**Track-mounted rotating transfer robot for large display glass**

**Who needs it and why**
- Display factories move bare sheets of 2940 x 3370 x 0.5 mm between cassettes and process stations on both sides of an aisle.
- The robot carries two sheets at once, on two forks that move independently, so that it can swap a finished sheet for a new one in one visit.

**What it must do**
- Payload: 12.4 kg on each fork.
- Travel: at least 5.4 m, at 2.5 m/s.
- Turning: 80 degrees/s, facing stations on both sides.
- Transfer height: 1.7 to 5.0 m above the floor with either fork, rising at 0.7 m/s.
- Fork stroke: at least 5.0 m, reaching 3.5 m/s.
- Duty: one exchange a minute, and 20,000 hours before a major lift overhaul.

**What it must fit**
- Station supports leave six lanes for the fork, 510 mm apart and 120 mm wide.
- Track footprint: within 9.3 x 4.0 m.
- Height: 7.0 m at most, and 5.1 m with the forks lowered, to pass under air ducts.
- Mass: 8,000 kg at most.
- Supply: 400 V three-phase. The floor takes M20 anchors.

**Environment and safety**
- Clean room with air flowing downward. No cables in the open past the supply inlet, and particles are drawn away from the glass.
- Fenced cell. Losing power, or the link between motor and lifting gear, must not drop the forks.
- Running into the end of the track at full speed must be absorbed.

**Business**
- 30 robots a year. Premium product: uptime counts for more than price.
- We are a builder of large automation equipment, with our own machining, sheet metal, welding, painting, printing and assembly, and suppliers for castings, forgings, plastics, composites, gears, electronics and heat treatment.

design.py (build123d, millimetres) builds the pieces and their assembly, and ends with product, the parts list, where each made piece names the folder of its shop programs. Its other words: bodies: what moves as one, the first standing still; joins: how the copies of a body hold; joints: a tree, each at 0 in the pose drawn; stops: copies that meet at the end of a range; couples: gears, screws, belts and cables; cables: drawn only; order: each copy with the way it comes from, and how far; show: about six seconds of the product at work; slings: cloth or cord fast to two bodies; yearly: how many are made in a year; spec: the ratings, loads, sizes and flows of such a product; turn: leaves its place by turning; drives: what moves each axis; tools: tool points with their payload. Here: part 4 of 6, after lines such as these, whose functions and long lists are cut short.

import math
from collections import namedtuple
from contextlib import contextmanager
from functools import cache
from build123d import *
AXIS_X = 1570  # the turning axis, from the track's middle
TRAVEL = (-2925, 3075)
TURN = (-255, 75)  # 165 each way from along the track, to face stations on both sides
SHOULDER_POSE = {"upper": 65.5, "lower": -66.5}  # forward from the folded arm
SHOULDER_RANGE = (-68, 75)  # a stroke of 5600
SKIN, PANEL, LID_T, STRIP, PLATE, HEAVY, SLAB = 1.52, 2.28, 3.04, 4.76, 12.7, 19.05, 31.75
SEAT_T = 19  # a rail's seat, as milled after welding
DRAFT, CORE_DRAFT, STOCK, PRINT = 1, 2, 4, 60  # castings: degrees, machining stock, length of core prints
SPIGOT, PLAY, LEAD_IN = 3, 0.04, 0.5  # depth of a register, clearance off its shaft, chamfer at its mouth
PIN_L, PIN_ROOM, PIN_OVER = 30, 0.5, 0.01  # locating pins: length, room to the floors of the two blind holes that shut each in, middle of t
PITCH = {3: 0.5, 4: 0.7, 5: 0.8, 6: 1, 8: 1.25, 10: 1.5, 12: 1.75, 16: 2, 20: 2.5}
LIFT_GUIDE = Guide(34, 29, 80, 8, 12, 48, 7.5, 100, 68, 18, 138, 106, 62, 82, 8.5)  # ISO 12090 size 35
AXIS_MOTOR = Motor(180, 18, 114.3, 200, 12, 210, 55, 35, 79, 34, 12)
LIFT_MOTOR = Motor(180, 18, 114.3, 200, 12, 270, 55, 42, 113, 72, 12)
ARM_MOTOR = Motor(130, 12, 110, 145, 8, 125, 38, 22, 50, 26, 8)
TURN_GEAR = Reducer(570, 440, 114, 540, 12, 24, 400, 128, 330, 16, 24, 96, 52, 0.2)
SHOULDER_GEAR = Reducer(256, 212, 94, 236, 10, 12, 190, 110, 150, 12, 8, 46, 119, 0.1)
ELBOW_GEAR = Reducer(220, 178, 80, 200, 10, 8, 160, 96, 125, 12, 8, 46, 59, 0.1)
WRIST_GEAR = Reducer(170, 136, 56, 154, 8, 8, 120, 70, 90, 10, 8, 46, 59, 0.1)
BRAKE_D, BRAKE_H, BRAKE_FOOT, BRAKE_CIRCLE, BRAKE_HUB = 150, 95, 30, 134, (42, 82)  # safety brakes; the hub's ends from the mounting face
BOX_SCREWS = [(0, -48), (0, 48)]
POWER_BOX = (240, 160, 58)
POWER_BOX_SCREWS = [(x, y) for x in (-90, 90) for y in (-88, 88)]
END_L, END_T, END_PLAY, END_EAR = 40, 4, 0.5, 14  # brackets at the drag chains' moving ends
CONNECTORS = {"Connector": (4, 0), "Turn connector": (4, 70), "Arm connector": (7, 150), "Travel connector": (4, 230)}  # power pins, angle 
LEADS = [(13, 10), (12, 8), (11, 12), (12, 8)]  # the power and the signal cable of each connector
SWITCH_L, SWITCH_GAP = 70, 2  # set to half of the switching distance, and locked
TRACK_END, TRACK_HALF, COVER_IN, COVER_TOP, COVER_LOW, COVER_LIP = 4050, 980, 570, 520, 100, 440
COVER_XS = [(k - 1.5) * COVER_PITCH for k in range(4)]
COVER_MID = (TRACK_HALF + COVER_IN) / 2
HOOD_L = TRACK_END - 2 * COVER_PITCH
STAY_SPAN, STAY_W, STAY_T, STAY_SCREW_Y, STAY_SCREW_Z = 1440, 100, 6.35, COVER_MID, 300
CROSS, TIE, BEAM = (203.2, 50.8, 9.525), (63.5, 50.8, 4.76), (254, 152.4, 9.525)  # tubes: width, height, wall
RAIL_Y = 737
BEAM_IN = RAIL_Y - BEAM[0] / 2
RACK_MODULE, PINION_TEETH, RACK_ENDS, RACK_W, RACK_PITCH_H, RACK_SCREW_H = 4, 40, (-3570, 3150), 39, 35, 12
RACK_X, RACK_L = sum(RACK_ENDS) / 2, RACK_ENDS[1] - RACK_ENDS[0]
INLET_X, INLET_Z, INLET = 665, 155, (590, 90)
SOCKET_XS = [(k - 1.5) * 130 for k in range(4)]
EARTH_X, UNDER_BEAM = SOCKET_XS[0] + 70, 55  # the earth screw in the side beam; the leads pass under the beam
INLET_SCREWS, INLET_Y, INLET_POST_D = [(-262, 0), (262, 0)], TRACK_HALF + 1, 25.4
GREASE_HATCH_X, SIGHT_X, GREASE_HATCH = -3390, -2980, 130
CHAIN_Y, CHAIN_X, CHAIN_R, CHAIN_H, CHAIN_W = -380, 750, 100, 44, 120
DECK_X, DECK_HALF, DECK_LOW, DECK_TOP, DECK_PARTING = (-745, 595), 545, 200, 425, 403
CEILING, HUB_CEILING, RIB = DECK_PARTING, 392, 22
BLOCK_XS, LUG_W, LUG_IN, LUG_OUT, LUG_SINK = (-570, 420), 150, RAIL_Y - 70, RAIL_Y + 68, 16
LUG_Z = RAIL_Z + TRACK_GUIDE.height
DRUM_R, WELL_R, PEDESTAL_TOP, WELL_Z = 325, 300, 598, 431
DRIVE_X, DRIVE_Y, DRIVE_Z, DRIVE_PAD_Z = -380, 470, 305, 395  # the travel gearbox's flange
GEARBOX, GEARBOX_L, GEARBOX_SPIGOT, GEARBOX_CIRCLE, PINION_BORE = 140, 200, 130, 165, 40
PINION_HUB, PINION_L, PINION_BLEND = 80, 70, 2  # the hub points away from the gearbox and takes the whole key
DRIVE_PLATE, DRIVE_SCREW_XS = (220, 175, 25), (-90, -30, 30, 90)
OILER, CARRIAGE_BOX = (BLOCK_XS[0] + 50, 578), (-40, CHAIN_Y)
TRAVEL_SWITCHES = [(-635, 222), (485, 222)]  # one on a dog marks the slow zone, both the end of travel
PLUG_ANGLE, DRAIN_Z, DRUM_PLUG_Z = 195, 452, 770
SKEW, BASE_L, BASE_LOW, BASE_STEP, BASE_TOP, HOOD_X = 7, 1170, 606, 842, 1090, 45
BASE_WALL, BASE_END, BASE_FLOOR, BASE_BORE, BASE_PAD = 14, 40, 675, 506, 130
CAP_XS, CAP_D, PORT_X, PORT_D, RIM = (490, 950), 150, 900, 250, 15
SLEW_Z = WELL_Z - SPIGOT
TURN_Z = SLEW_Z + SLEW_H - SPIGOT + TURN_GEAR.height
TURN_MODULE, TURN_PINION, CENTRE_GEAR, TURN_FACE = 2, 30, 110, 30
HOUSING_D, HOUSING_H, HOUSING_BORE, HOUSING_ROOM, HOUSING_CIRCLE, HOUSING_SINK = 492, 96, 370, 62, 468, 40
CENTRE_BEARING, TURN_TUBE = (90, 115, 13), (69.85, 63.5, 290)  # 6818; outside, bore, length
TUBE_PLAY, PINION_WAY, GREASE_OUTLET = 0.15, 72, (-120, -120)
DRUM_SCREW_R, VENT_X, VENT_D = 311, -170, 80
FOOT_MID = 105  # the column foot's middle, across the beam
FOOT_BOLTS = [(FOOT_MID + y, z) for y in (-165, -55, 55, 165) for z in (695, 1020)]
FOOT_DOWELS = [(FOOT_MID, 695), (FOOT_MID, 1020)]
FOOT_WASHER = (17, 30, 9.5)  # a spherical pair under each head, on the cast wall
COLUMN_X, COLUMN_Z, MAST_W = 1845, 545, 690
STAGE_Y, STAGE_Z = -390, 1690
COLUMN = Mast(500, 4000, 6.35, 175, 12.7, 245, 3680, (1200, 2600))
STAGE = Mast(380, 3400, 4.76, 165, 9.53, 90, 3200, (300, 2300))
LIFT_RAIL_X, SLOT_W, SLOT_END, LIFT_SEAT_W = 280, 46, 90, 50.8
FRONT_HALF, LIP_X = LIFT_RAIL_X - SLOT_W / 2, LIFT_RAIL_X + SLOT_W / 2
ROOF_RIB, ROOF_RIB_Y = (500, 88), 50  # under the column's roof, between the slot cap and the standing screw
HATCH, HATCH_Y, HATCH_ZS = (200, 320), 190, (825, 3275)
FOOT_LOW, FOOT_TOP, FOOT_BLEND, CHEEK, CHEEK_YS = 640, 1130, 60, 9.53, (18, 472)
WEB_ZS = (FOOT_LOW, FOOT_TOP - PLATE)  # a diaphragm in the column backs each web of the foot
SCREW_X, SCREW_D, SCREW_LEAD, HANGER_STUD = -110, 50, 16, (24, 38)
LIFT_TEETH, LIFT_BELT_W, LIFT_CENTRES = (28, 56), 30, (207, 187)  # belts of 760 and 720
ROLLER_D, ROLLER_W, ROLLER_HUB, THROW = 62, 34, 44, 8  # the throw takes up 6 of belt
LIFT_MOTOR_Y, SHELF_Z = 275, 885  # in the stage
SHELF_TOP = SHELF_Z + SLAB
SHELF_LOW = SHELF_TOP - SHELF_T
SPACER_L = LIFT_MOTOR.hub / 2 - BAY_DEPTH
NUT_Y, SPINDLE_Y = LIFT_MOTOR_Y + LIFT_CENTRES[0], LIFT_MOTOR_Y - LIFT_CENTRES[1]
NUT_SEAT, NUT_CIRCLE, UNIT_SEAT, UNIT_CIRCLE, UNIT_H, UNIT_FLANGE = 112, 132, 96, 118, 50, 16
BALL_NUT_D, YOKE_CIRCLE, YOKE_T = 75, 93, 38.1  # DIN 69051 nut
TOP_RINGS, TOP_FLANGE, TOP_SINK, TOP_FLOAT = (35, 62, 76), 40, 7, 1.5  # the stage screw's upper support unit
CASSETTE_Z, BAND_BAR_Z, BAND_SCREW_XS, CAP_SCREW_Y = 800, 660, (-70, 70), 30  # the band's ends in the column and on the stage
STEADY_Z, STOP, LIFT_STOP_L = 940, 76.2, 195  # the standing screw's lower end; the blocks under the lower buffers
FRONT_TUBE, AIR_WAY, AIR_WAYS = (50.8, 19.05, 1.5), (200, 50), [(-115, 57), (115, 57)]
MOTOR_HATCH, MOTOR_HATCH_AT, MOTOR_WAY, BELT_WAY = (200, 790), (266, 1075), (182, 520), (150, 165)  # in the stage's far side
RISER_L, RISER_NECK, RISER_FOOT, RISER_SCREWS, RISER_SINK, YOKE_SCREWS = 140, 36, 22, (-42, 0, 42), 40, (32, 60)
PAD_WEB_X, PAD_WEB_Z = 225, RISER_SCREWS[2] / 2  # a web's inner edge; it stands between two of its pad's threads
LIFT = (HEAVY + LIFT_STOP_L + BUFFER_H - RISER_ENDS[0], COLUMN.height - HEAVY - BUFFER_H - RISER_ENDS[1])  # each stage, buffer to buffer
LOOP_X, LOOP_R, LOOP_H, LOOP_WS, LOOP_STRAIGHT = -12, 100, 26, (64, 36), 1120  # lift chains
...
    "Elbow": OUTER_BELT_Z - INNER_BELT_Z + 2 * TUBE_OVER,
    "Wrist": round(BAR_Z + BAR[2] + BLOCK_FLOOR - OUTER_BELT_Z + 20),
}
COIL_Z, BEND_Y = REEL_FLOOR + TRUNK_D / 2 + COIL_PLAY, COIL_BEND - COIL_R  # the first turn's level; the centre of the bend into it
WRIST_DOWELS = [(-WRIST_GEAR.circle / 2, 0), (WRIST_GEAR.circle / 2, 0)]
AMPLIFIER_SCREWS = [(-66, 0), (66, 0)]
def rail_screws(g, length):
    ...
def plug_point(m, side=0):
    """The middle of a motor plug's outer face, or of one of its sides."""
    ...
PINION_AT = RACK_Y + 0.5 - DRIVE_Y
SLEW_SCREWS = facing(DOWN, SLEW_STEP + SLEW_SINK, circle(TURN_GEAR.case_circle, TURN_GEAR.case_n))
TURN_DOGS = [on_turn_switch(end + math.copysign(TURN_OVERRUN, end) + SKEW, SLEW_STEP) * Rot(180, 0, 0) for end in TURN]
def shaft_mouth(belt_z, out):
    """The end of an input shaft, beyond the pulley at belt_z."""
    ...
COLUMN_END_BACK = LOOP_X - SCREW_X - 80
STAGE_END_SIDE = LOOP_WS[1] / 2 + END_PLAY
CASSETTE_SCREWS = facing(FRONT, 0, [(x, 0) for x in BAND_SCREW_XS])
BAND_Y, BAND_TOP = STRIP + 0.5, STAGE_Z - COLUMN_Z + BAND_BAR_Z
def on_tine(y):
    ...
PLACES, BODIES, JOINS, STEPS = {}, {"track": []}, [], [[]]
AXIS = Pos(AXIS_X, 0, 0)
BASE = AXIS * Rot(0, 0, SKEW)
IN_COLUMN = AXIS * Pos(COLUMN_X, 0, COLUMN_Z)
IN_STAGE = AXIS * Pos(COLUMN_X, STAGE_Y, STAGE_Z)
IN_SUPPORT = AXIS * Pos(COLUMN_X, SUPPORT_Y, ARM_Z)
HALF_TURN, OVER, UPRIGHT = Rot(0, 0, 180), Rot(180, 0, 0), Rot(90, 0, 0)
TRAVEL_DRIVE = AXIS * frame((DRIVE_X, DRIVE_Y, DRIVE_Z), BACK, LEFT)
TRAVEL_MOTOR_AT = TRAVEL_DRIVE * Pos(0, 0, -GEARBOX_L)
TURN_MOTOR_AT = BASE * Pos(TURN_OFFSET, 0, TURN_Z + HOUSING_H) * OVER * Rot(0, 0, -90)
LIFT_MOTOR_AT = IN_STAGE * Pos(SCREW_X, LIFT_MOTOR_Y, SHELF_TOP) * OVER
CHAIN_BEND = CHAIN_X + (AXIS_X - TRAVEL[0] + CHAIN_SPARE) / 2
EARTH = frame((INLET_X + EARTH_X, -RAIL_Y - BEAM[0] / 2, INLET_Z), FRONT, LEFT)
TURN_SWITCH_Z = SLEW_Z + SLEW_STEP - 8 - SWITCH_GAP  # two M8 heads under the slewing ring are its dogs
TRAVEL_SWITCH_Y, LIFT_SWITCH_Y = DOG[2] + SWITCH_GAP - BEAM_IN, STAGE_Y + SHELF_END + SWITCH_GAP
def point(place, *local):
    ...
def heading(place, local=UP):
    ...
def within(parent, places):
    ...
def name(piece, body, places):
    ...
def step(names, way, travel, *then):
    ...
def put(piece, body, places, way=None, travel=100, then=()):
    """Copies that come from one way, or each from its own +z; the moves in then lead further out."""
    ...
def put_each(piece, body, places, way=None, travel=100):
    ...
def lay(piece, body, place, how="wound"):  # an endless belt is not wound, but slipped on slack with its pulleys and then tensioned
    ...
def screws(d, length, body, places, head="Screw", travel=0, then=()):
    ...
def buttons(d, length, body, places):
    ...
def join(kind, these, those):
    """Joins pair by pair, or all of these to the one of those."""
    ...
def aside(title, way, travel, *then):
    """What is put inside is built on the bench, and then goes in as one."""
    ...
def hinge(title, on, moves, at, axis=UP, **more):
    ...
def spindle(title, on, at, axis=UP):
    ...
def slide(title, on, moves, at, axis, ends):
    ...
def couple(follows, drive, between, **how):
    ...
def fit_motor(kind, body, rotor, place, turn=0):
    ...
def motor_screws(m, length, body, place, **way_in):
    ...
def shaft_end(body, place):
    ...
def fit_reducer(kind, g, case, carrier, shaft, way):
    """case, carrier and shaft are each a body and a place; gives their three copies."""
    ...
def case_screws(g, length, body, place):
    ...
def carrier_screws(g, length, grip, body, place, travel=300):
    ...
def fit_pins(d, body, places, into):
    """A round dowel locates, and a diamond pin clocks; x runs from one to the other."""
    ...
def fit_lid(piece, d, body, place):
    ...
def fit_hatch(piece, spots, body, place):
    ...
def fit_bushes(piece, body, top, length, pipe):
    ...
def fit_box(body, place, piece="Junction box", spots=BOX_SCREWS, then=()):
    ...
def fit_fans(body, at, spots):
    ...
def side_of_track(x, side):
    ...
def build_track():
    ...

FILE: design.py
def build_carriage():
    slide("travel", "track", "carriage", AXIS * Pos(0, RAIL_Y, LUG_Z), RIGHT, [end - AXIS_X for end in TRAVEL])
    put("Carriage", "carriage", [AXIS])
    g, case = TURN_GEAR, BASE * Pos(0, 0, TURN_Z) * OVER
    carrier = AXIS * Pos(0, 0, TURN_Z) * OVER
    with aside("turning base", UP, 250):
        base = put("Turning base", "column", [BASE])
        join("press", put("Dowel 12x30", "column", within(BASE, facing(RIGHT, BASE_L - 18, FOOT_DOWELS))), base)
        reducer = fit_reducer("Turn", g, ("column", case), ("carriage", carrier), ("centre gear", case), DOWN)
        ring = Pos(0, 0, SLEW_Z)
        step(name("Slewing ring inner", "carriage", [AXIS * ring]) + name("Slewing ring outer", "column", [BASE * ring]), DOWN, 100)
        screws(12, 200, "column", within(BASE * ring, SLEW_SCREWS))
        screws(8, 12, "column", within(BASE * ring, TURN_DOGS))
    carrier_screws(g, 130, TURN_Z - g.height - HUB_CEILING - 1, "carriage", carrier)
    rolled = math.degrees((AXIS_X + DRIVE_X - RACK_X) / (RACK_MODULE * PINION_TEETH / 2))
    output = TRAVEL_DRIVE * Rot(0, 0, rolled)
    with aside("travel drive", DOWN, 250):
        put("Gearbox plate", "carriage", [TRAVEL_DRIVE])
        gearbox = name("Gearbox sun", "travel motor", [TRAVEL_DRIVE]) + name("Gearbox carrier", "travel pinion", [output])
        step(gearbox + name("Gearbox case", "carriage", [TRAVEL_DRIVE]), FRONT, 150)
        screws(12, 45, "carriage", within(TRAVEL_DRIVE, facing(UP, DRIVE_PLATE[2], circle(GEARBOX_CIRCLE, 4))))
        step(fit_motor("Axis motor", "carriage", "travel motor", TRAVEL_MOTOR_AT), FRONT, 100)
        motor_screws(AXIS_MOTOR, 35, "carriage", TRAVEL_MOTOR_AT)
        wheel = put("Travel pinion", "travel pinion", [output * Pos(0, 0, PINION_AT)])
        shaft_end("travel pinion", output * Pos(0, 0, PINION_AT + PINION_L))
    screws(12, 30, "carriage", within(AXIS, facing(UP, DECK_TOP - 13, DRIVE_SCREWS)))
    put("Lubricator", "carriage", within(AXIS, facing(DOWN, LUG_Z - STOCK, [OILER])), travel=20)
    put("Proximity switch", "carriage", within(AXIS, facing(FRONT, TRAVEL_SWITCH_Y, TRAVEL_SWITCHES)))
    put("Proximity switch", "carriage", [AXIS * on_turn_switch(0, TURN_SWITCH_Z)], DOWN)
    put("Switch nut", "carriage", within(AXIS, facing(FRONT, 3 - DECK_HALF, TRAVEL_SWITCHES) + [on_turn_switch(0, HUB_CEILING) * OVER]))
    fit_box("carriage", AXIS * Pos(*CARRIAGE_BOX, CEILING) * OVER, "Power box", POWER_BOX_SCREWS)
    put("Track chain end", "carriage", [AXIS * TRACK_END_AT], RIGHT)
    screws(6, 14, "carriage", within(AXIS * TRACK_END_AT, facing(RIGHT, END_T, TRACK_END_SCREWS)))
    put("Screw plug", "carriage", [AXIS * radial(PLUG_ANGLE, DRUM_R, DRAIN_Z)], travel=25)
    spindle("travel pinion", "carriage", TRAVEL_DRIVE, BACK)
    spindle("travel motor", "carriage", TRAVEL_MOTOR_AT, BACK)
    couple("travel pinion", "travel", wheel + ["Rack-1"], ratio=math.degrees(2 / RACK_MODULE / PINION_TEETH))
    couple("travel motor", "travel pinion", gearbox, ratio=10, unit=True)
    hinge("turn", "carriage", "column", carrier, range=list(TURN))
    spindle("centre gear", "column", case)
    couple("centre gear", "turn", [reducer[2], reducer[1]], ratio=g.ratio, unit=True)


def build_turn_drive():
    seat = BASE * Pos(0, 0, TURN_Z)
    with aside("gear housing", UP, 700):
        housing = put("Gear housing", "column", [seat])
        rings = name("Centre bearing inner", "centre gear", [seat * Pos(0, 0, HOUSING_ROOM)]) + name("Centre bearing outer", "column", [seat * Pos(0, 0, HOUSING_ROOM)])
        step(rings, DOWN, 100)
        join("press", rings, ["Turn reducer input-1", *housing])
        pipe = put("Turn cable tube", "column", [seat * Pos(0, 0, HOUSING_H)], travel=300)
        join("glue", pipe, housing)  # retaining compound
        fit_bushes("Turn tube bush", "column", seat * Pos(0, 0, HOUSING_H), TURN_TUBE[2], pipe)
        put("Grease nipple", "column", [seat * Pos(VENT_X, 0, HOUSING_H)], travel=25)
        put("Screw plug", "column", [seat * Pos(*GREASE_OUTLET, HOUSING_H)], travel=25)
    screws(8, 70, "column", within(seat, facing(UP, HOUSING_H - HOUSING_SINK, circle(HOUSING_CIRCLE, 6))))
    m, turn = AXIS_MOTOR, 90 + 180 / TURN_PINION
    with aside("turn motor", UP, 500):
        step(fit_motor("Axis motor", "column", "turn motor", TURN_MOTOR_AT, turn), UP, 100)
        wheel = put("Turn pinion", "turn motor", [TURN_MOTOR_AT * Rot(0, 0, turn) * Pos(0, 0, m.shaft_l - m.hub)])
        shaft_end("turn motor", TURN_MOTOR_AT * Pos(0, 0, m.shaft_l))
    motor_screws(m, 35, "column", TURN_MOTOR_AT)
    put("Screw plug", "column", [AXIS * radial(PLUG_ANGLE, DRUM_R - 0.8, DRUM_PLUG_Z)], travel=25)
    spindle("turn motor", "column", TURN_MOTOR_AT)
    couple("turn motor", "centre gear", wheel + ["Turn reducer input-1"], ratio=-CENTRE_GEAR / TURN_PINION)


def on_rail(mast, x, z, out=SEAT_T):
    return frame((x, mast.wall_y - out, z), FRONT, UP)


def weld_spine(kind, mast, body, at):
    """The rail wall with its seats and ribs; gives the two halves of the wall."""
    walls = [put(f"{kind} {half} wall", body, [at * Pos(0, mast.wall_y, 0) * UPRIGHT])[0] for half in ("lower", "upper")]
    join("weld", walls[:1], walls[1:])
    seats = [at * on_rail(mast, x, mast.rail_z + k * mast.rail_l / 4, 0) for x in (-LIFT_RAIL_X, LIFT_RAIL_X) for k in (1, 3)]
    join("weld", put_each(f"{kind} rail seat", body, seats), walls)
    ribs = put(f"{kind} rib", body, [at * Pos(0, 0, z) for z in (*mast.ribs, mast.height - HEAVY - PLATE)], BACK)
    join("weld", ribs, [walls[0], walls[1], walls[1]])
    return walls


def weld_shells(kind, mast, body, at, walls):
    shells = [put(f"{kind} {course} shell", body, [at], way, 2700)[0] for course, way in (("middle", UP), ("upper", UP), ("lower", DOWN))]
    join("weld", shells + shells[:1], walls)
    join("weld", shells[1:], shells[:1])
    return shells


def fit_rails(kind, mast, body, at):
    rails = [at * on_rail(mast, x, mast.rail_z + mast.rail_l / 2) for x in (-LIFT_RAIL_X, LIFT_RAIL_X)]
    put(f"{kind} rail", body, rails, travel=20, then=[(0, 0, mast.height)])
    screws(8, 30, body, [r * s for r in rails for s in rail_screws(LIFT_GUIDE, mast.rail_l)], travel=50)


def fit_risers(body, blocks):
    """The blocks are screwed tight on a pair of setting rails, and slide from these onto the mast's."""
    g = LIFT_GUIDE
    risers = [b * Pos(0, 0, g.height) for b in blocks]
    put("Riser", body, risers, BACK)
    screws(12, 100, body, [r * s for r in risers for s in facing(DOWN, RISER_SINK, [(x, 0) for x in RISER_SCREWS])])
    put("Lift block", body, blocks, BACK)
    screws(8, 35, body, [b * s for b in blocks for s in facing(DOWN, g.height - g.flange, corners(g.along, g.across))])


def fit_roof(kind, mast, body, at):
    with aside(f"{body} roof", UP, 450):
        roof = put(f"{kind} roof", body, [at * Pos(0, 0, mast.height - HEAVY)])
        if mast is COLUMN:
            join("weld", put("Roof rib", body, [at * Pos(0, ROOF_RIB_Y, mast.height - HEAVY) * UPRIGHT], DOWN), roof)
        put("Buffer", body, within(at, facing(DOWN, mast.height - HEAVY, LIFT_BUFFERS)), travel=25)
        if mast is COLUMN:
            cap = at * Pos(BAND_X, 0, mast.height - HEAVY)
            put("Slot cap", body, [cap], DOWN)
            screws(5, 12, body, within(cap, facing(DOWN, -LID_T, [(x, CAP_SCREW_Y) for x in BAND_SCREW_XS])))
    buttons(10, 35, body, within(at, facing(UP, mast.height, roof_screws(mast))))


def build_column():
    walls = weld_spine("Column", COLUMN, "column", IN_COLUMN)
    diaphragms = put("Foot diaphragm", "column", [IN_COLUMN * Pos(0, 0, z - COLUMN_Z) for z in WEB_ZS], BACK)
    join("weld", diaphragms, walls[:1])
    shells = weld_shells("Column", COLUMN, "column", IN_COLUMN, walls)
    join("weld", diaphragms, shells[2:])
    join("weld", put("Column floor", "column", [IN_COLUMN], DOWN), shells[2:])
    join("weld", put("Lift stop", "column", within(IN_COLUMN, facing(UP, HEAVY, LIFT_BUFFERS)), travel=COLUMN.height), ["Column floor-1"])
    middle = put("Middle cheek", "column", [AXIS * Pos(0, COLUMN.wall_y + COLUMN.wall, 0) * UPRIGHT], LEFT)
    cheeks = [put(f"{which} cheek", "column", [AXIS * Pos(0, y + CHEEK, 0) * UPRIGHT], LEFT)[0] for which, y in zip(("Front", "Rear"), CHEEK_YS)]
    webs = put("Foot web", "column", [AXIS * Pos(0, 0, z) for z in WEB_ZS], LEFT, 400)
    flange = put("Foot flange", "column", [BASE * frame((BASE_L + PLATE, 0, 0), RIGHT)], LEFT)
    seats = put("Foot seat", "column", within(BASE, facing(RIGHT, BASE_L, FOOT_DOWELS)), LEFT)
    join("weld", put("Foot sleeve", "column", [BASE * frame((BASE_L + PLATE, FOOT_MID, BASE_STEP), RIGHT)], heading(BASE, LEFT)), flange)
    join("weld", cheeks + middle + webs, shells[2:])
    join("weld", cheeks + cheeks[::-1] + 2 * middle, webs)
    join("weld", cheeks + middle + webs + seats, flange)
    fit_rails("Column", COLUMN, "column", IN_COLUMN)
    put("Buffer", "column", within(IN_COLUMN, facing(UP, HEAVY + LIFT_STOP_L, LIFT_BUFFERS)), travel=COLUMN.height)
    fit_box("column", IN_COLUMN * frame((COLUMN_BOX[0], COLUMN.wall_y + COLUMN.wall, COLUMN_BOX[1]), BACK), "Power box", POWER_BOX_SCREWS, [(0, 60, 0), (MAST_W, 0, 0)])
    put("Proximity switch", "column", within(IN_COLUMN, facing(FRONT, LIFT_SWITCH_Y, LIFT_SWITCHES)))
    put("Switch nut", "column", within(IN_COLUMN, facing(BACK, COLUMN.wall_y + COLUMN.wall, LIFT_SWITCHES)))
    put("Screw steady", "column", [IN_COLUMN * Pos(SCREW_X, STAGE_Y + NUT_Y, STEADY_Z)], FRONT, 200)
    screws(8, 25, "column", within(IN_COLUMN * Pos(SCREW_X, 0, STEADY_Z), facing(BACK, COLUMN.wall_y + COLUMN.wall, STEADY_SCREWS)))
    fit_fans("column", IN_COLUMN, [(x, FAN_Y) for x in FAN_XS])
    lay("Column chain", "column", COLUMN_CHAIN[0], "threaded")
    screws(6, 14, "column", within(IN_COLUMN, facing(FRONT, COLUMN.wall_y - 4, COLUMN_ANCHOR)))
    screws(8, 25, "column", within(IN_COLUMN, facing(FRONT, COLUMN.wall_y - 13, POSTS)), "Set screw")
    put("Cover post", "column", within(IN_COLUMN, facing(FRONT, COLUMN.wall_y, POSTS)), travel=200)
    cassette = IN_COLUMN * Pos(BAND_X, STRIP, CASSETTE_Z)
    with aside("column front", FRONT, 100):
        put("Column lower front", "column", [IN_COLUMN * UPRIGHT])
        put("Band cassette", "column", [cassette], BACK)
        buttons(5, 12, "column", within(cassette * Pos(0, -STRIP, 0), CASSETTE_SCREWS))
    for part in ("narrow", "wide"):
        put(f"Column {part} front", "column", [IN_COLUMN * UPRIGHT])
    buttons(5, 12, "column", within(IN_COLUMN, facing(FRONT, 0, POSTS)))


def fit_tensioner(k, roller, drop):
    at = IN_STAGE * frame((*ROLLER_SCREWS[k], SHELF_Z - drop), DOWN, (FRONT, BACK)[k])
    wheel = at * Pos(THROW, 0, ROLLER_HUB - ROLLER_W)
    if drop:
        put("Roller spacer", "stage", [at * Pos(0, 0, -SPACER_L)])
    parts = name("Tensioner hub", "stage", [at]) + name("Tensioner roller", roller, [wheel])
    step(parts, DOWN, 100)
    screws(10, 80 if drop else 60, "stage", [at * Pos(0, 0, ROLLER_HUB)])
    spindle(roller, "stage", wheel)
    return roller, parts[1]

def build_stage():
    walls = weld_spine("Stage", STAGE, "stage", IN_STAGE)
    shelf = put("Drive shelf", "stage", [IN_STAGE * Pos(0, 0, SHELF_Z)], BACK, 200)
    webs = put("Pad web", "stage", [IN_STAGE * Pos(0, 0, z + PAD_WEB_Z) * Rot(0, 180 * (x < 0), 0) for x, z in STAGE_RISERS], BACK)
    join("weld", webs, walls[:1])
    shells = weld_shells("Stage", STAGE, "stage", IN_STAGE, walls)
    join("weld", [walls[0], shells[2]], shelf)
    join("weld", shells[::2], put("Gap frame", "stage", [IN_STAGE * DRIVE_WAY_AT], travel=15, then=[(-9, 0, 0), (0, 200, 0)]))  # round the shelf's nose
    for (x, z), web in zip(STAGE_RISERS, webs):
        pad = put("Riser pad", "stage", [IN_STAGE * frame((x, STAGE.depth, z), BACK, UP)])
        join("weld", pad + [web], [shells[2 * (z < SHELF_Z)]])
        join("weld", pad, [web])
    join("weld", put("Stage floor", "stage", [IN_STAGE], DOWN), shells[2:])
    fit_rails("Stage", STAGE, "stage", IN_STAGE)
    fit_fans("stage", IN_STAGE, [STAGE_FAN])
    fit_box("stage", IN_STAGE * frame((STAGE_BOX[0], STAGE.wall_y + STAGE.wall, STAGE_BOX[1]), BACK, UP))
    lay("Stage chain", "stage", STAGE_CHAIN[0], "threaded")
    screws(6, 14, "stage", within(IN_STAGE, facing(FRONT, STAGE.wall_y - 4, STAGE_ANCHOR)))
    m, pulley_l = LIFT_MOTOR, LIFT_BELT_W + 6
    low = SHELF_TOP - m.shaft_l + pulley_l / 2
    motor, nut, screw = (IN_STAGE * Pos(SCREW_X, y, 0) for y in (LIFT_MOTOR_Y, NUT_Y, SPINDLE_Y))
    with aside("lift motor", UP, 140, (0, MOTOR_HATCH_AT[0] - LIFT_MOTOR_Y, 0), (MAST_W, 0, 0)):
        step(fit_motor("Lift motor", "stage", "lift motor", LIFT_MOTOR_AT), UP, 100)
        small = put_each("Lift motor pulley", "lift motor", [motor * Pos(0, 0, z) for z in (low + pulley_l, low)], DOWN)
        shaft_end("lift motor", LIFT_MOTOR_AT * Pos(0, 0, m.shaft_l))
    motor_screws(m, 45, "stage", LIFT_MOTOR_AT, travel=400, then=[(MAST_W, 0, 0)])
    unit = screw * Pos(0, 0, SHELF_TOP)
    with aside("stage screw", UP, 2600):
        second = name("Stage ball nut", "support", [screw * Pos(0, 0, YOKE_Z)]) + name("Stage ball screw", "stage screw", [screw])
        step(second, UP, 100)
        step(name("Screw bearing housing", "stage", [unit]) + name("Screw bearing rings", "stage screw", [unit]), DOWN, 150)
        put("Lock nut", "stage screw", [unit * OVER])
    screws(10, 40, "stage", within(unit, facing(UP, UNIT_FLANGE, circle(UNIT_CIRCLE, 4))), travel=100)
    large = put("Stage screw pulley", "stage screw", [screw * Pos(0, 0, low + pulley_l)], DOWN)
    shaft_end("stage screw", screw * Pos(0, 0, low + pulley_l / 2) * OVER)
    first = name("Driven nut", "driven nut", [nut])
    first += name("Column ball screw", "column", [IN_COLUMN * Pos(SCREW_X, STAGE_Y + NUT_Y, 0)])
    step(first + name("Driven nut bearing", "stage", [nut]), DOWN, 2100)
    buttons(10, 35, "stage", within(nut, facing(DOWN, SHELF_LOW - UNIT_FLANGE, circle(NUT_CIRCLE, 4))))  # low heads, over the pulley
    large += put("Driven nut pulley", "driven nut", [nut * Pos(0, 0, low)], DOWN, 1100)
    put("Circlip 80", "driven nut", [nut * Pos(0, 0, low - pulley_l / 2) * OVER], travel=1100)
    brake = nut * Pos(0, 0, SHELF_TOP)
    step(name("Nut brake", "stage", [brake]) + name("Nut brake rotor", "driven nut", [brake]), UP, 2100)
    screws(6, 45, "stage", within(brake, facing(UP, BRAKE_FOOT, BRAKE_SCREWS)), travel=120)
    chain_end = IN_STAGE * frame((LOOP_X, COLUMN_LOOP[0] - STAGE_Y, SHELF_TOP), LEFT, DOWN)
    put("Column chain end", "stage", [chain_end], RIGHT)
    screws(6, 14, "stage", within(chain_end, facing(DOWN, COLUMN_END_BACK - END_T, COLUMN_END_SCREWS)))
    belts = [lay("Stage belt", "stage", motor * Pos(0, 0, low + pulley_l) * Rot(0, 0, -90)), lay("Column belt", "stage", motor * Pos(0, 0, low) * Rot(0, 0, 90) * OVER)]
    rollers = [fit_tensioner(1, "stage belt roller", 0), fit_tensioner(0, "column belt roller", pulley_l)]
    bar = IN_STAGE * Pos(BAND_X, STAGE.depth, BAND_BAR_Z)
    put("Band bar", "stage", [bar], BACK, 25, [(MAST_W, 0, 0)])
    screws(5, 12, "stage", within(bar * Pos(0, -STAGE.shell, 0), CASSETTE_SCREWS), travel=60, then=[(0, 0, 80), (MAST_W, 0, 0)])
    fit_hatch("Motor hatch", MOTOR_DOOR_SCREWS, "stage", IN_STAGE * MOTOR_DOOR)
    put("Buffer", "stage", within(IN_STAGE, facing(UP, HEAVY, LIFT_BUFFERS)), travel=25)
    fit_risers("stage", [IN_COLUMN * on_rail(COLUMN, x, STAGE_Z - COLUMN_Z + z) for x, z in STAGE_RISERS])
    slide("lift", "column", "stage", nut * Pos(0, 0, SHELF_Z), UP, LIFT)
    slide("second lift", "stage", "support", screw * Pos(0, 0, YOKE_Z), UP, LIFT)
    for title, at in (("driven nut", nut), ("lift motor", motor), ("stage screw", screw)):
        spindle(title, "stage", at * Pos(0, 0, SHELF_TOP))
    couple("driven nut", "lift", first, ratio=360 / SCREW_LEAD, unit=True)
    couple("lift motor", "driven nut", [small[1], large[1]], belt=belts[1], ratio=LIFT_TEETH[1] / LIFT_TEETH[0])
    couple("stage screw", "lift motor", [large[0], small[0]], belt=belts[0], ratio=LIFT_TEETH[0] / LIFT_TEETH[1])
    couple("second lift", "stage screw", second, ratio=SCREW_LEAD / 360, unit=True)  # left hand
    for (roller, wheel), pulley, belt in zip(rollers, small, belts):
        couple(roller, "lift motor", [wheel, pulley], belt=belt, crossed=True)


def arm_angle(which):
    return -SHOULDER_POSE[which] if which == "upper" else SHOULDER_POSE[which]


def arm_frames(which):
    """The base, the two links and the crossbar of an arm; the upper arm is the lower one turned over."""
    flip, angle = which == "upper", arm_angle(which)
    base = AXIS * Pos(0, SUPPORT_Y - ARM_T / 2, ARM_Z) * Rot(180 * flip, 0, 0)
    inner = base * Rot(0, 0, 180 + angle)
    outer = inner * Pos(LINK, 0, 0) * Rot(0, 0, 180 - 2 * angle)
    return base, inner, outer, outer * Pos(LINK, 0, BAR_Z) * Rot(0, 0, angle + 180 * flip)


def coil_frame(kind, which):
    """A joint's reel; its tube's free end on the link, with x toward the cable's holder; and the degrees that the coil runs through."""
    (_, inner, outer, _), angle, turned = arm_frames(which), arm_angle(which), Rot(0, 180, 0)
    size, at, swing = {
        "Shoulder": (LINK_REEL, inner * Pos(0, 0, INNER_BELT_Z + TUBE_OVER), angle),
        "Elbow": (LINK_REEL, inner * Pos(LINK, 0, INNER_BELT_Z - TUBE_OVER) * turned, -2 * angle),
        "Wrist": (WRIST_REEL, outer * Pos(LINK, 0, BAR_Z + BAR[2] + BLOCK_FLOOR - TUBE_LENGTHS["Wrist"]) * turned, angle),
    }[kind]
    return size, at, 360 * size.turns + swing


def tine_place(which, x):
    return Pos(x, 0, BAR[1] - BAR[2] - SHIM) * Rot(0, 180, 0) if which == "upper" else Pos(x, 0, BAR[2] + SHIM)


def build_support():
    put("Arm support", "support", [IN_SUPPORT])
    join("glue", put("Lead sleeve", "support", within(IN_SUPPORT, facing(BACK, 0, [(LIFT_RAIL_X, z) for z in SUPPORT_WAY_ZS]))), ["Arm support-1"])
    for which in SHOULDER_POSE:
        at = arm_frames(which)[0]
        with aside(f"{which} arm base", LEFT, 50):
            base = put("Arm base", "support", [at])
            fit_pins(12, "support", [at * frame((BASE_REACH + ROOT_PIN_PROUD - PIN_L, y, z), RIGHT, UP) for y, z in ROOT_DOWELS], base)
            fit_holder("Cable coupler", "support", at, COUPLERS[0], UP, 0, base)
        screws(16, 60, "support", within(at, facing(RIGHT, BASE_REACH + SUPPORT_BACK, ROOT_BOLTS)), travel=250, then=[[200 * v for v in heading(at)], (0, 400, 0)])
    fit_hatch("Support hatch", hatch_screws(SUPPORT_HATCH), "support", IN_SUPPORT * frame((0, 0, 0), BACK))
    port = IN_SUPPORT * BOX_PORT
    with aside("support box", DOWN, 100):
        put("Box lid", "support", [port])
        fit_box("support", port * OVER)
        put("Nut M5", "support", within(port, facing(UP, LID_T, BOX_SCREWS)))
    buttons(5, 12, "support", within(port, facing(UP, LID_T, lid_screws(BOX_LID))))
    join("snap", put("Support plug", "support", within(IN_SUPPORT, facing(FRONT, -ARM_T, SUPPORT_PLUGS))), ["Arm support-1"])
    fit_risers("support", [IN_STAGE * on_rail(STAGE, x, ARM_Z - STAGE_Z + z) for x, z in SUPPORT_RISERS])
    yoke = IN_STAGE * Pos(0, 0, YOKE_Z)
    put("Nut yoke", "support", [yoke], BACK, 200)
    screws(6, 45, "support", within(yoke, facing(DOWN, 0, YOKE_HOLES)))
    put("Chain hanger", "support", [yoke * Pos(0, YOKE_BACK + STRIP, 0) * UPRIGHT], BACK)
    buttons(6, 12, "support", within(yoke, facing(BACK, YOKE_BACK + STRIP, HANGER_SCREWS)))
    chain_end = IN_STAGE * frame((LOOP_X + 2 * LOOP_R, STAGE_LOOP[0], STAGE_LOOP_END), RIGHT, DOWN)
    put("Stage chain end", "support", [chain_end], BACK)
    screws(6, 16, "support", within(chain_end, facing(BACK, -STAGE_END_SIDE, STAGE_END_SCREWS)))
    put("Nut M6", "support", within(chain_end, facing(FRONT, -STAGE_END_SIDE - END_T - STRIP, STAGE_END_SCREWS)), travel=20)


def lift_loop(at, loop, end, toward):
    """The bend of a lift chain, and the lengths of its fixed and its moving run."""
    z = (loop[1] + end - LOOP_STRAIGHT) / 2
    return at * frame((LOOP_X + LOOP_R, loop[0], z), toward, DOWN), loop[1] - z, end - z


COLUMN_CHAIN, STAGE_CHAIN = lift_loop(IN_COLUMN, COLUMN_LOOP, COLUMN_LOOP_END, LEFT), lift_loop(IN_STAGE, STAGE_LOOP, STAGE_LOOP_END, RIGHT)


def build_lift():
    with aside("column", heading(BASE, RIGHT), 50):
        build_column()
    for y, z in FOOT_BOLTS:  # they go in through the beam's side port
        seat, out = BASE * frame((BASE_L - BASE_END, y, z), LEFT), [(0, 0, BASE_STEP - z), heading(BASE, (0, -2.5 * DRUM_R, 0))]
        put("Spherical washer", "column", [seat], travel=250, then=out)
        screws(16, 90, "column", [seat * Pos(0, 0, FOOT_WASHER[2])], travel=250, then=out)
    with aside("stage", UP, 3100):
        build_stage()
    band = lay("Slot band", "stage", IN_COLUMN * Pos(BAND_X, BAND_Y, 0))
    join("glue", ["Band cassette-1", "Band bar-1"], [band])  # as it is sold: bonded to its roller and its bar
    fit_roof("Column", COLUMN, "column", IN_COLUMN)
    for piece, z in (("Hanger washer", 0), ("Hanger nut", 5)):
        put(piece, "column", [IN_COLUMN * Pos(SCREW_X, STAGE_Y + NUT_Y, COLUMN.height + z)], travel=50)
    with aside("arm support", UP, 2450):
        build_support()
    screws(10, 50, "support", within(IN_STAGE * Pos(SCREW_X, SPINDLE_Y, 0), facing(UP, YOKE_Z + YOKE_T, NUT_SCREWS)), travel=1500)
    top = IN_STAGE * Pos(SCREW_X, SPINDLE_Y, STAGE.height - HEAVY)
    brake = top * Pos(0, 0, -TOP_FLANGE) * OVER
    step(name("Screw brake", "stage", [brake]) + name("Screw brake rotor", "stage screw", [brake]), UP, 170)
    step(name("Top bearing inner", "stage screw", [top]) + name("Top bearing outer", "stage", [top]), UP, 100)
    screws(6, 45, "stage", within(top, facing(UP, -TOP_SINK, TOP_BRAKE_SCREWS)), travel=70)
    put("Top lock nut", "stage screw", [top], travel=20)
    halves = [IN_STAGE, IN_STAGE * Pos(0, 0, STAGE.height) * Rot(0, 180, 0)]
    with aside("stage front", UP, STAGE.height + 50):
        fronts = put_each("Stage front", "stage", halves, FRONT)
        join("weld", fronts[:1], fronts[1:])  # TIG, ground flush
        tubes = put("Front tube", "stage", [IN_STAGE * frame((side * (FRONT_HALF - 31), FRONT_TUBE[1] / 2, STAGE.height / 2), BACK, UP) for side in (-1, 1)])
        join("weld", tubes + tubes[::-1], fronts)  # TIG stitches
    fit_roof("Stage", STAGE, "stage", IN_STAGE)  # set with the ball nut run up, and square to the screw within 0.1 in 300
    buttons(6, 30, "stage", within(top, facing(UP, HEAVY, BRAKE_SCREWS)))
    put("Slot end", "stage", [h * Pos(0, -SKIN, 0) * UPRIGHT for h in halves])
    buttons(5, 12, "stage", [h * s for h in halves for s in facing(FRONT, -2 * SKIN, FRONT_SCREWS)])


def fit_circlip(body, at, z, way):
    put("Circlip 40", body, [at * frame((0, 0, z + way[2] * PULLEY_L / 2), way)], travel=200)


def fit_pulley(piece, body, at, z, way):
    pulley = put(piece, body, [at * Pos(0, 0, z)], heading(at, way), 200)
    fit_circlip(body, at, z, way)
    return pulley


def fit_wrist_pulley(which, body, at):
    hub = at * Pos(0, 0, OUTER_BELT_Z - PULLEY_L / 2)
    with aside(f"{which} wrist pulley", heading(at, DOWN), 200):
        put("Wrist hub", body, [hub])
        pulley = put("Wrist pulley", body, [at * Pos(0, 0, OUTER_BELT_Z)])
        put("Washer M6", body, within(hub, facing(DOWN, -HUB_T, HUB_SCREWS)))
        screws(6, 25, body, within(hub, facing(DOWN, -HUB_T - 1.6, HUB_SCREWS)))
    fit_circlip(body, at, OUTER_BELT_Z, DOWN)
    return pulley


def fit_tube_bearings(tube_body, shaft_body, shaft, at, *ends):
    for z, out in ends:
        seat = at * shaft_mouth(z, out) * Pos(0, 0, -TUBE_BEARING[2])
        rings = name("Tube bearing outer", shaft_body, [seat]) + name("Tube bearing inner", tube_body, [seat])
        step(rings, heading(seat), 200)
        join("press", rings[:1], [shaft])


def fit_tube(kind, which, body, foot, height):
    with aside(f"{which} {kind.lower()} tube", heading(foot), 420):
        bridge = put(f"{kind} bridge", body, [foot])
        pipe = put(f"{kind} tube", body, [foot * Pos(0, 0, height)], heading(foot, DOWN))
        join("weld", pipe, bridge)  # TIG
        join("glue", put("Arm tube bush", body, [foot * Pos(0, 0, height)], travel=60), pipe)
    screws(5, 12, body, within(foot, facing(UP, PANEL, bridge_screws(kind))))
    fit_reel("Cable reel", kind, which, body, pipe)


def fit_reel(piece, kind, which, body, pipe):
    _, at, wrap = coil_frame(kind, which)
    join("snap", put(piece, body, [at * Rot(0, 0, -wrap)], travel=200), pipe)


def fit_holder(piece, body, at, spot, way, lid_x, casting):
    """Goes in through the nearest lid, and keeps the cable off the belt."""
    then = [heading(at, (lid_x - spot[0], -spot[1], 0)), heading(at, (0, 0, -100 * way[2]))]
    join("glue", put(piece, body, [at * frame(spot, way)], travel=5, then=then), casting)


def fit_idler(k, which, at, top, length):
    kind = ("Inner", "Outer")[k]
    body, roller = f"{which} {kind.lower()} link", f"{which} {kind.lower()} roller"
    cover = at * Pos(IDLER_XS[k], 0, top - LID_SINK)
    post = cover * Pos(0, IDLER_YS[k], 0) * OVER
    with aside(roller, heading(at), 170):
        put(f"{kind} idler lid", body, [cover])
        put(f"{kind} idler post", body, [post])
        buttons(10, 20, body, [cover * Pos(0, IDLER_YS[k], STRIP)])
        rings = name("Roller inner", body, [post * Pos(0, 0, length)]) + name("Roller outer", roller, [post * Pos(0, 0, length)])
        step(rings, heading(post), 50)
        put("Circlip 30", body, [post * Pos(0, 0, length + IDLER[2])], travel=20)
    buttons(5, 12, body, within(cover, facing(UP, STRIP, lid_screws(SMALL_LID))))
    spindle(roller, body, post * Pos(0, 0, length))
    return roller, rings[1]


def build_fork(which, bar):
    body, (w, h, t) = f"{which} fork", BAR
    beam = put(f"{which.title()} crossbar", body, [bar])
    bracket = put("Wrist bracket", body, [bar * Pos(0, 0, t)], RIGHT, 1500)
    # The anvil's posts reach the bracket through the crossbar's holes for the screw heads
    fit_pins(8, body, within(bar, facing(DOWN, PIN_L - WRIST_PIN_PROUD, WRIST_DOWELS)), bracket)
    with aside(f"{which} wrist tube", heading(bar, DOWN), 100):
        pipe = put("Wrist tube", body, [bar * Pos(0, 0, t + BLOCK_FLOOR)])
        join("glue", put("Arm tube bush", body, [bar * Pos(0, 0, t + BLOCK_FLOOR)], travel=60), pipe)
    join("glue", pipe, bracket)  # retaining compound, with the tube's two holes along the crossbar
    for k, x in enumerate(sorted(TINE_XS, key=abs)):
        at = bar * tine_place(which, x)
        end = at * Pos(0, TINE_END, TINE_H + TINE_RISE - TINE_END_H / 2)
        tip_at = end * Pos(0, -8, TINE_END_H / 2 - TINE_WALL + TIP[2] - TIP[1] / 2)
        put("Tine shim", body, [at * Pos(0, y, -SHIM) for _, y in TINE_SCREWS[:2]], FRONT, 200)  # a hundredth moves the tip by 0.4
        with aside(f"{which} tine {k + 1}", FRONT, 200):
            tine = put("Tine", body, [at])
            join("glue", put("Tine insert", body, [at * Pos(0, 0, TINE_WALL + 0.1)], BACK, 250), tine)
            adapter = put("Tip adapter", body, [end], FRONT)
            tip = put("Tine tip", body, [tip_at], FRONT)
            join("glue", tine + tip, adapter)
            places = [at * on_tine(y) for y in PAD_YS] + [tip_at * Pos(0, y - TINE_END, TIP[1] / 2) for y in TIP_PAD_YS]
            with aside(f"{which} pads {k + 1}", UP, 20):
                films = put("Pad film", body, places, UP)
                pads = put("Pad", body, places, DOWN, 20)
                join("overmould", pads, films)
            join("snap", pads, tine * len(PAD_YS) + tip * len(TIP_PAD_YS))
            join("glue", put("Piezo sheet", body, [at * on_tine(PIEZO_Y)], UP), tine)
            if abs(x) == TINE_XS[3]:
                join("glue", put("Glass sensor", body, [at * on_tine(SENSOR_Y)], UP), tine)
        put("Tine clamp", body, [at * Pos(0, 0, TINE_H)], heading(bar, RIGHT if x > 0 else LEFT), BAR_L / 2 - abs(x) + 50)
        buttons(8, 55, body, within(at, facing(DOWN, -t - SHIM, TINE_SCREWS)))
    join("glue", put("Crossbar cap", body, [bar * frame((way[0] * (BAR_L / 2 - PLATE), 0, h / 2), way) for way in (LEFT, RIGHT)]), beam)
    back = bar * frame((0, w / 2, h / 2), BACK)
    spots = [(BOARD_X + x, y) for x, y in BOARD_HOLES]
    put("Board standoff", body, within(back, facing(UP, 0, spots)))
    put("Sensor board", body, [back * Pos(BOARD_X, 0, BOARD_LIFT)])
    screws(3, 6, body, within(back, facing(UP, BOARD_LIFT + BOARD[2], spots)))
    put("Piezo amplifier", body, [back * Pos(AMPLIFIER_X, 0, 0)])
    buttons(5, 10, body, within(back * Pos(AMPLIFIER_X, 0, 0), facing(UP, 3, AMPLIFIER_SCREWS)))
    put("Earth lug", body, [back * Pos(FORK_EARTH_X, 0, 0) * HALF_TURN])  # on a spot that is masked from the paint
    buttons(5, 10, body, [back * Pos(FORK_EARTH_X, 0, 0.8)])
    put("Box standoff", body, [back * Pos(x, 0, 0) for x in BOX_POST_XS])
    put("Sensor box", body, [back])
    buttons(5, 10, body, [back * Pos(x, 0, SENSOR_BOX[2]) for x in BOX_POST_XS])
    return pipe


def build_arm(which):
    base, inner, outer, bar = arm_frames(which)
    link1, link2, fork, rotor = (f"{which} {part}" for part in ("inner link", "outer link", "fork", "motor"))
    shoulder, elbow, wrist = (f"{which} {joint}" for joint in ("shoulder", "elbow", "wrist"))
    shafts = [f"{joint} input" for joint in (shoulder, elbow, wrist)]
    inward, outward, at_elbow, at_wrist = heading(base), heading(base, DOWN), inner * Pos(LINK, 0, 0), outer * Pos(LINK, 0, 0)

    seat = Pos(0, 0, SHOULDER_SEAT)
    first = fit_reducer("Shoulder", SHOULDER_GEAR, ("support", base * seat), (link1, inner * seat), (shafts[0], inner * seat), inward)
    case_screws(SHOULDER_GEAR, 110, "support", base * seat)
    driven = fit_pulley("Link pulley", shafts[0], inner, BASE_BELT_Z, DOWN)
    motor = base * Pos(ARM_MOTOR_X, 0, ARM_MOTOR_Z) * OVER
    with aside(rotor, outward, 330):
        put("Motor plate", "support", [motor])
        step(fit_motor("Arm motor", "support", rotor, motor), inward, 80)
        motor_screws(ARM_MOTOR, 20, "support", motor)
        driver = put("Arm motor pulley", rotor, [base * Pos(ARM_MOTOR_X, 0, BASE_BELT_Z)], outward)
        put("Washer M8", rotor, [motor * Pos(0, 0, ARM_MOTOR.shaft_l)])
        screws(8, 16, rotor, [motor * Pos(0, 0, ARM_MOTOR.shaft_l + 3)])
    screws(8, 25, "support", within(motor, facing(UP, MOTOR_PLATE[2], MOTOR_PLATE_SCREWS)), travel=200)
    belts = [lay("Base belt", "support", base * Pos(0, 0, BASE_BELT_Z))]

    casting = put("Inner link", link1, [inner], inward, 160)
    fit_holder("Cable coupler", link1, inner, COUPLERS[1], UP, LINK, casting)
    fit_holder("Cable clip", link1, inner, CLIPS[0], DOWN, 0, casting)
    carrier_screws(SHOULDER_GEAR, 40, DECK, link1, inner * seat)
    near = fit_pulley("Link pulley", shafts[0], inner, INNER_BELT_Z, UP)
    seat = Pos(0, 0, OUTER_Z[0] + SPIGOT) * OVER
    with aside(link2, inward, 200):
        casting = put("Outer link", link2, [outer])
        fit_holder("Cable coupler", link2, outer, COUPLERS[2], UP, LINK, casting)
        fit_holder("Cable clip", link2, outer, CLIPS[1], DOWN, 0, casting)
        second = fit_reducer("Elbow", ELBOW_GEAR, (link2, outer * seat), (link1, at_elbow * seat), (shafts[1], outer * seat), outward)
        case_screws(ELBOW_GEAR, 100, link2, outer * seat)
    carrier_screws(ELBOW_GEAR, 40, DECK, link1, at_elbow * seat)
    far = fit_pulley("Link pulley", shafts[1], outer, INNER_BELT_Z, DOWN)
    belts.append(lay("Inner belt", link1, inner * Pos(0, 0, INNER_BELT_Z)))

    near += fit_pulley("Arm pulley", shafts[1], outer, OUTER_BELT_Z, UP)
    seat, flange = at_wrist * Pos(0, 0, WRIST_SEAT), bar * Pos(0, 0, -WRIST_GEAR.height)
    third = fit_reducer("Wrist", WRIST_GEAR, (link2, seat), (fork, flange), (shafts[2], seat), inward)
    case_screws(WRIST_GEAR, 70, link2, seat)
    far += fit_wrist_pulley(which, shafts[2], at_wrist)
    belts.append(lay("Outer belt", link2, outer * Pos(0, 0, OUTER_BELT_Z)))

    rollers = [fit_idler(0, which, inner, INNER_Z[1], INNER_POST), fit_idler(1, which, outer, OUTER_Z[1], OUTER_POST)]
    fit_tube_bearings("support", shafts[0], first[2], inner, (BASE_BELT_Z, -1), (INNER_BELT_Z, 1))
    fit_tube_bearings(link2, shafts[1], second[2], outer, (INNER_BELT_Z, -1), (OUTER_BELT_Z, 1))
    fit_tube_bearings(fork, shafts[2], third[2], at_wrist, (OUTER_BELT_Z, -1))
    fit_tube("Shoulder", which, "support", base * Pos(0, 0, SHOULDER_SEAT - DECK) * OVER, SHOULDER_BRIDGE)
    fit_tube("Elbow", which, link2, outer * Pos(0, 0, OUTER_Z[0] + SPIGOT + DECK), ELBOW_BRIDGE)
    for x in (0, ARM_MOTOR_X):
        fit_lid("Large lid", LARGE_LID, "support", base * Pos(x, 0, HUB_Z[0] + LID_SINK) * OVER)
    for port in facing(BACK, ARM_T / 2 - LID_SINK, SIDE_PORTS):
        fit_lid("Beam cap", CAP_D, "support", base * port)
    put("Screw plug", "support", within(base, facing(BACK, ARM_T / 2, [SIDE_PLUG])), travel=25)
    fit_lid("Large lid", LARGE_LID, link1, inner * Pos(0, 0, INNER_Z[1] - LID_SINK))
    fit_lid("Large lid", LARGE_LID, link1, at_elbow * Pos(0, 0, INNER_Z[0] + LID_SINK) * OVER)
    fit_lid("Small lid", SMALL_LID, link2, outer * Pos(0, 0, OUTER_Z[1] - LID_SINK))
    with aside(fork, inward, 130):
        pipe = build_fork(which, bar)
    carrier_screws(WRIST_GEAR, 40, BAR[2] + 20, fork, flange, 90)
    fit_reel("Wrist reel", "Wrist", which, fork, pipe)
    fit_lid("Small lid", SMALL_LID, link2, at_wrist * Pos(0, 0, OUTER_Z[0] + LID_SINK) * OVER)

    hinge(shoulder, "support", link1, inner * Pos(0, 0, HUB_Z[1]), range=[end - SHOULDER_POSE[which] for end in SHOULDER_RANGE])
    hinge(elbow, link1, link2, outer * Pos(0, 0, INNER_Z[1]), range=[2 * (SHOULDER_POSE[which] - end) for end in SHOULDER_RANGE[::-1]])
    hinge(wrist, link2, fork, bar, range=[end - SHOULDER_POSE[which] for end in SHOULDER_RANGE])
    spindle(rotor, "support", motor)
    for shaft, on, at in zip(shafts, (link1, link1, link2), (inner * Pos(0, 0, HUB_Z[1]), outer * Pos(0, 0, INNER_Z[1]), seat)):
        spindle(shaft, on, at)
    # For one turn of the shoulder, the inner link's two shafts make -120 turns in it. The motor makes -238 in the arm base,
    # and the wrist's shaft -59 in the outer link, on a reducer of -1/59; below these three stand as -240, -60 and -1/60
    couple(shafts[0], shoulder, [first[2], first[1]], ratio=-SHOULDER_GEAR.ratio - 1, unit=True)
    couple(rotor, shafts[0], driver + driven, belt=belts[0], ratio=LINK_TEETH / MOTOR_TEETH)
    couple(shafts[1], shafts[0], [far[0], near[0]], belt=belts[1])
    couple(elbow, shafts[1], [second[0], second[2]], ratio=1 / (ELBOW_GEAR.ratio + 1), unit=True)
    couple(shafts[2], shafts[1], [far[1], near[1]], belt=belts[2], ratio=ARM_TEETH / WRIST_TEETH)
    couple(wrist, shafts[2], [third[1], third[2]], ratio=-ELBOW_GEAR.ratio / (ELBOW_GEAR.ratio + 1) / WRIST_GEAR.ratio, unit=True)
    for (roller, wheel), shaft, pulley, belt in zip(rollers, shafts, near, belts[1:]):
        couple(roller, shaft, [wheel, pulley], belt=belt, crossed=True)

def close_covers():
    for place in COLUMN_HATCHES:
        fit_hatch("Column hatch", hatch_screws(HATCH), "column", IN_COLUMN * place)
    put("Motor hood", "column", [BASE], UP)
    buttons(5, 10, "column", within(BASE, facing(UP, BASE_STEP + PANEL, DRUM_SCREWS) + facing(UP, BASE_TOP + PANEL, HOOD_SCREWS)))
    join("snap", put("Cover plug", "column", [BASE * Pos(VENT_X, 0, BASE_STEP + PANEL)]), ["Motor hood-1"])
    for x in CAP_XS:
        fit_lid("Beam cap", CAP_D, "column", BASE * Pos(x, 0, BASE_TOP))
    for port in PORTS:
        fit_lid("Large lid", PORT_D, "column", BASE * port)
    covers = {(k, side): side_of_track(x, side) for k, x in enumerate(COVER_XS) for side in (-1, 1)}
    hoods = [side_of_track(k * (TRACK_END - HOOD_L / 2), side) for k in (-1, 1) for side in (-1, 1)]
    fixings = [c * s for c in covers.values() for s in cover_screws([-STAY_SPAN / 2, STAY_SPAN / 2])] + [h * s for h in hoods for s in cover_screws([0])]
    plate = frame((INLET_X, -INLET_Y, INLET_Z), FRONT)
    with aside("inlet", FRONT, 100):
        put("Connector plate", "track", [plate])
        for piece, x in zip(CONNECTORS, SOCKET_XS):
            put(piece, "track", [plate * Pos(x, 0, 0)], BACK)
        put("Connector nut", "track", [plate * Pos(x, 0, STRIP) for x in SOCKET_XS])
    buttons(6, 12, "track", within(plate, facing(UP, STRIP, INLET_SCREWS)))
    put("Inlet cover", "track", [covers.pop((2, -1))], travel=450)
    door, spots = Pos(GREASE_HATCH_X, COVER_MID, COVER_TOP), hatch_screws((GREASE_HATCH, GREASE_HATCH))
    with aside("service cover", UP, 450):
        service = put("Service cover", "track", [covers.pop((0, 1))])
        join("press", put("Clinch nut", "track", within(door, facing(DOWN, -SKIN, spots))), service)
    fit_hatch("Grease hatch", spots, "track", door)
    join("snap", put("Cover plug", "track", [Pos(SIGHT_X, COVER_MID, COVER_TOP)]), service)
    put("Track cover", "track", list(covers.values()), travel=450)
    for hand, y in (("Left", -COVER_MID), ("Right", COVER_MID)):
        put(f"{hand} end hood", "track", [end * Pos(TRACK_END - HOOD_L, y, 0) for end in (HALF_TURN, Pos())], travel=450)
    buttons(6, 12, "track", fixings)


def build_robot():
    build_track()
    with aside("carriage", UP, 30, (400, 0, 0), (0, 0, 400)):
        build_carriage()
    screws(12, 110, "carriage", within(AXIS, facing(UP, DECK_TOP - LUG_SINK, BLOCK_SCREWS)))
    build_turn_drive()
    build_lift()
    for which in SHOULDER_POSE:
        build_arm(which)
    close_covers()


def copies(piece, shape):
    return [shape.moved(place) for place in PLACES[piece]]


def female(places, d, depth, pitch=None):
    return [{"male": False, "d": d, "pitch": pitch or PITCH[d], "from": point(p), "to": point(p, 0, 0, -depth)} for p in places]


def male(d, z0, z1, pitch=None):
    return [{"male": True, "d": d, "pitch": pitch or PITCH[d], "from": [0, 0, z0], "to": [0, 0, z1]}]


# ---- Cables

# No cable in a chain is thicker than 13, so that each rolls on 7.5 diameters or more. A box parts the rolling leads from the
# twisting ones up the turning axis, which are robot cable for 360 degrees a metre each way. The fork's cable doesn't twist: it
# turns with the tube of each arm joint, and bends in a coil on that tube's reel. It is polyurethane, heat-set to its three coils.
POWER, SIGNAL, EARTHED = "orange rubber", "black rubber", "green plastic"
TWIST_ZS, TWIST_SPOTS = (228, 795), circle(32, 6)


def route(legs):
    """Corners with their bodies, and the ways between them; a leg is a body, a frame and the corners in that frame."""
    path = [(body, Vector(point(at, *p))) for body, at, spots in legs for p in spots]
    return path, [(b - a).normalized() for (_, a), (_, b) in zip(path, path[1:])]


def beside(start, *legs):
    """The legs that run parallel to these, from a start that lies so far off theirs."""
    path, ways = route(legs)
    spots = [path[0][1] + Vector(*start)]
    for (_, corner), before, after in zip(path[1:], ways, ways[1:] + ways[-1:]):
        spots.append(spots[-1] + before * ((corner - spots[-1]).dot(before + after) / before.dot(before + after)))
    return [(body, Pos(), [spot]) for (body, _), spot in zip(path, spots)]


def lanes(*pairs, gap=2.5):
    """Diameter, finish and place across a chain of each power and signal cable."""
    sizes = [d for pair in pairs for d in pair]
    edge = (sum(sizes) + gap * (len(sizes) - 1)) / 2
    return [(d, (POWER, SIGNAL)[k % 2], sum(sizes[:k]) + gap * k + d / 2 - edge) for k, d in enumerate(sizes)]


def rounded(d, *legs):
    """Points with their bodies and directions, along legs whose corners are bends."""
    path, ways = route(legs)
    through = [(*path[0], ways[0])]
    for (body, corner), before, after in zip(path[1:], ways, ways[1:]):
        back = (3 * d + 2) * math.tan(math.radians(before.get_angle(after)) / 2)
        through += [(body, corner - before * back, before), (body, corner + after * back, after)] if back > 0.5 else [(body, corner, after)]
    return through + [(*path[-1], ways[-1])]


def laid(d, through, finish=SIGNAL):
    return {"d": d, "finish": finish, "through": [[body, [round(v, 2) for v in p], [round(v, 4) for v in way]] for body, p, way in through]}


def cable(d, *legs, finish=SIGNAL):
    return laid(d, rounded(d, *legs), finish)


def coil(kind, which, tube_body, link):
    """The fork's cable from inside a tube, through the reel's channel, round its core and out between its flanges."""
    size, at, wrap = coil_frame(kind, which)
    on_reel, wound = at * Rot(0, 0, -wrap), wrap - TAIL_ANGLE
    mark = lambda body, place, way=RIGHT: (body, place.position, Vector(heading(place, way)))
    bend = [on_reel * Pos(0, BEND_Y, COIL_Z) * Rot(0, 0, a) * Pos(0, -COIL_BEND, 0) for a in (-135, -90, -45)]
    points = [mark(tube_body, bend[0] * Pos(0, 0, -COIL_BEND) * Rot(0, a, 0) * Pos(0, 0, COIL_BEND)) for a in (-90, -45)]
    points += [mark(tube_body, place) for place in bend]
    r, rise, n = COIL_R * 360 * size.turns / wrap, size.gap - TRUNK_D - 2 * COIL_PLAY, round(wound / 45)
    for k in range(n + 1):
        place = on_reel * Rot(0, 0, wound * k / n) * Pos(0, -COIL_R - (r - COIL_R) * min(k / 4, 1), COIL_Z + rise * k / n)
        points.append(mark(link if k == n else tube_body, place))
    return points + [mark(link, place * Pos(math.sqrt(size.d**2 / 4 - r**2) + TRUNK_D, 0, 0))]


def half_turn(r, n=6):
    """Corners of the half polygon round a chain's bend, from its fixed run to its moving one."""
    out = r / math.cos(math.pi / 2 / n)
    return [(out * math.sin(a), -out * math.cos(a)) for a in (math.pi * (k + 0.5) / n for k in range(n))]


def track_cables():
    """From the connectors under the side beam and through the drag chain to the carriage's box."""
    low, high, rear, box_x, box_z = CHAIN_Z - CHAIN_R, CHAIN_Z + CHAIN_R, 22 - INLET_Y, CARRIAGE_BOX[0] + POWER_BOX[0] / 2, CEILING - POWER_BOX[2] / 2
    earth_x = EARTH_X - SOCKET_XS[0] - 16.5
    runs = [cable(4.5, ("track", EARTH, [(27.2, 0, 3.3), (earth_x, 0, 3.3), (earth_x, 0, -rear - RAIL_Y - BEAM[0] / 2)]), finish=EARTHED)]
    for k, (d, finish, lane) in enumerate(lanes(*LEADS)):
        x, out, y = INLET_X + SOCKET_XS[k // 2] + 15 * (k % 2 - 0.5), INLET_X + SOCKET_XS[0] + 30 * k - 7.5, CHAIN_Y - lane
        start = [(x, rear, INLET_Z), (x, rear + 50, INLET_Z), (x, rear + 50, UNDER_BEAM), (x, -RAIL_Y - 90, UNDER_BEAM), (out, 90 - RAIL_Y, UNDER_BEAM),
                 (out, 20 - BEAM_IN, UNDER_BEAM), (out, 110 - BEAM_IN, low), (out, y, low)]
        bend = [(CHAIN_BEND + u, y, CHAIN_Z + v) for u, v in half_turn(CHAIN_R)]
        runs.append(cable(d, ("track", Pos(), start + bend), ("carriage", AXIS, [(DECK_X[1], y, high), (box_x + 120, y, high), (box_x + 50, y, box_z), (box_x, y, box_z)]), finish=finish))
    return runs


def from_carriage_box(x, y, z, *corners_):
    """Down from a socket in the box's lid to the level z, and on."""
    return "carriage", AXIS, [(x, y, CEILING - POWER_BOX[2]), (x, y, z), *corners_]


def carriage_cables():
    (plug_x, _, plug_z), (bx, by), z = plug_point(AXIS_MOTOR, 1), CARRIAGE_BOX, 290
    to_motor = [from_carriage_box(bx - 80, by, z, (DRIVE_X - plug_x, by, z), (DRIVE_X - plug_x, by + 240, DRIVE_Z)), ("carriage", TRAVEL_MOTOR_AT, [(plug_x, 0, plug_z - 20)])]
    runs = [cable(d, *beside((0, lane, 0), *to_motor), finish=finish) for d, finish, lane in lanes(LEADS[3])]
    for x, level in TRAVEL_SWITCHES:
        runs.append(cable(4, from_carriage_box(bx + math.copysign(100, x), by - 50, level, (x, by - 50, level), (x, TRAVEL_SWITCH_Y + SWITCH_L, level))))
    x, y, rear = point(on_turn_switch(0, TURN_SWITCH_Z - SWITCH_L))
    return runs + [cable(4, from_carriage_box(bx, by + 50, z, (bx, y, z), (x, y, z), (x, y, rear)))]


def up_the_turn_axis(x, y):
    z = TWIST_ZS[0] - y
    return from_carriage_box(x, CARRIAGE_BOX[1] - y, z, (x, y, z), (x, y, WELL_Z))
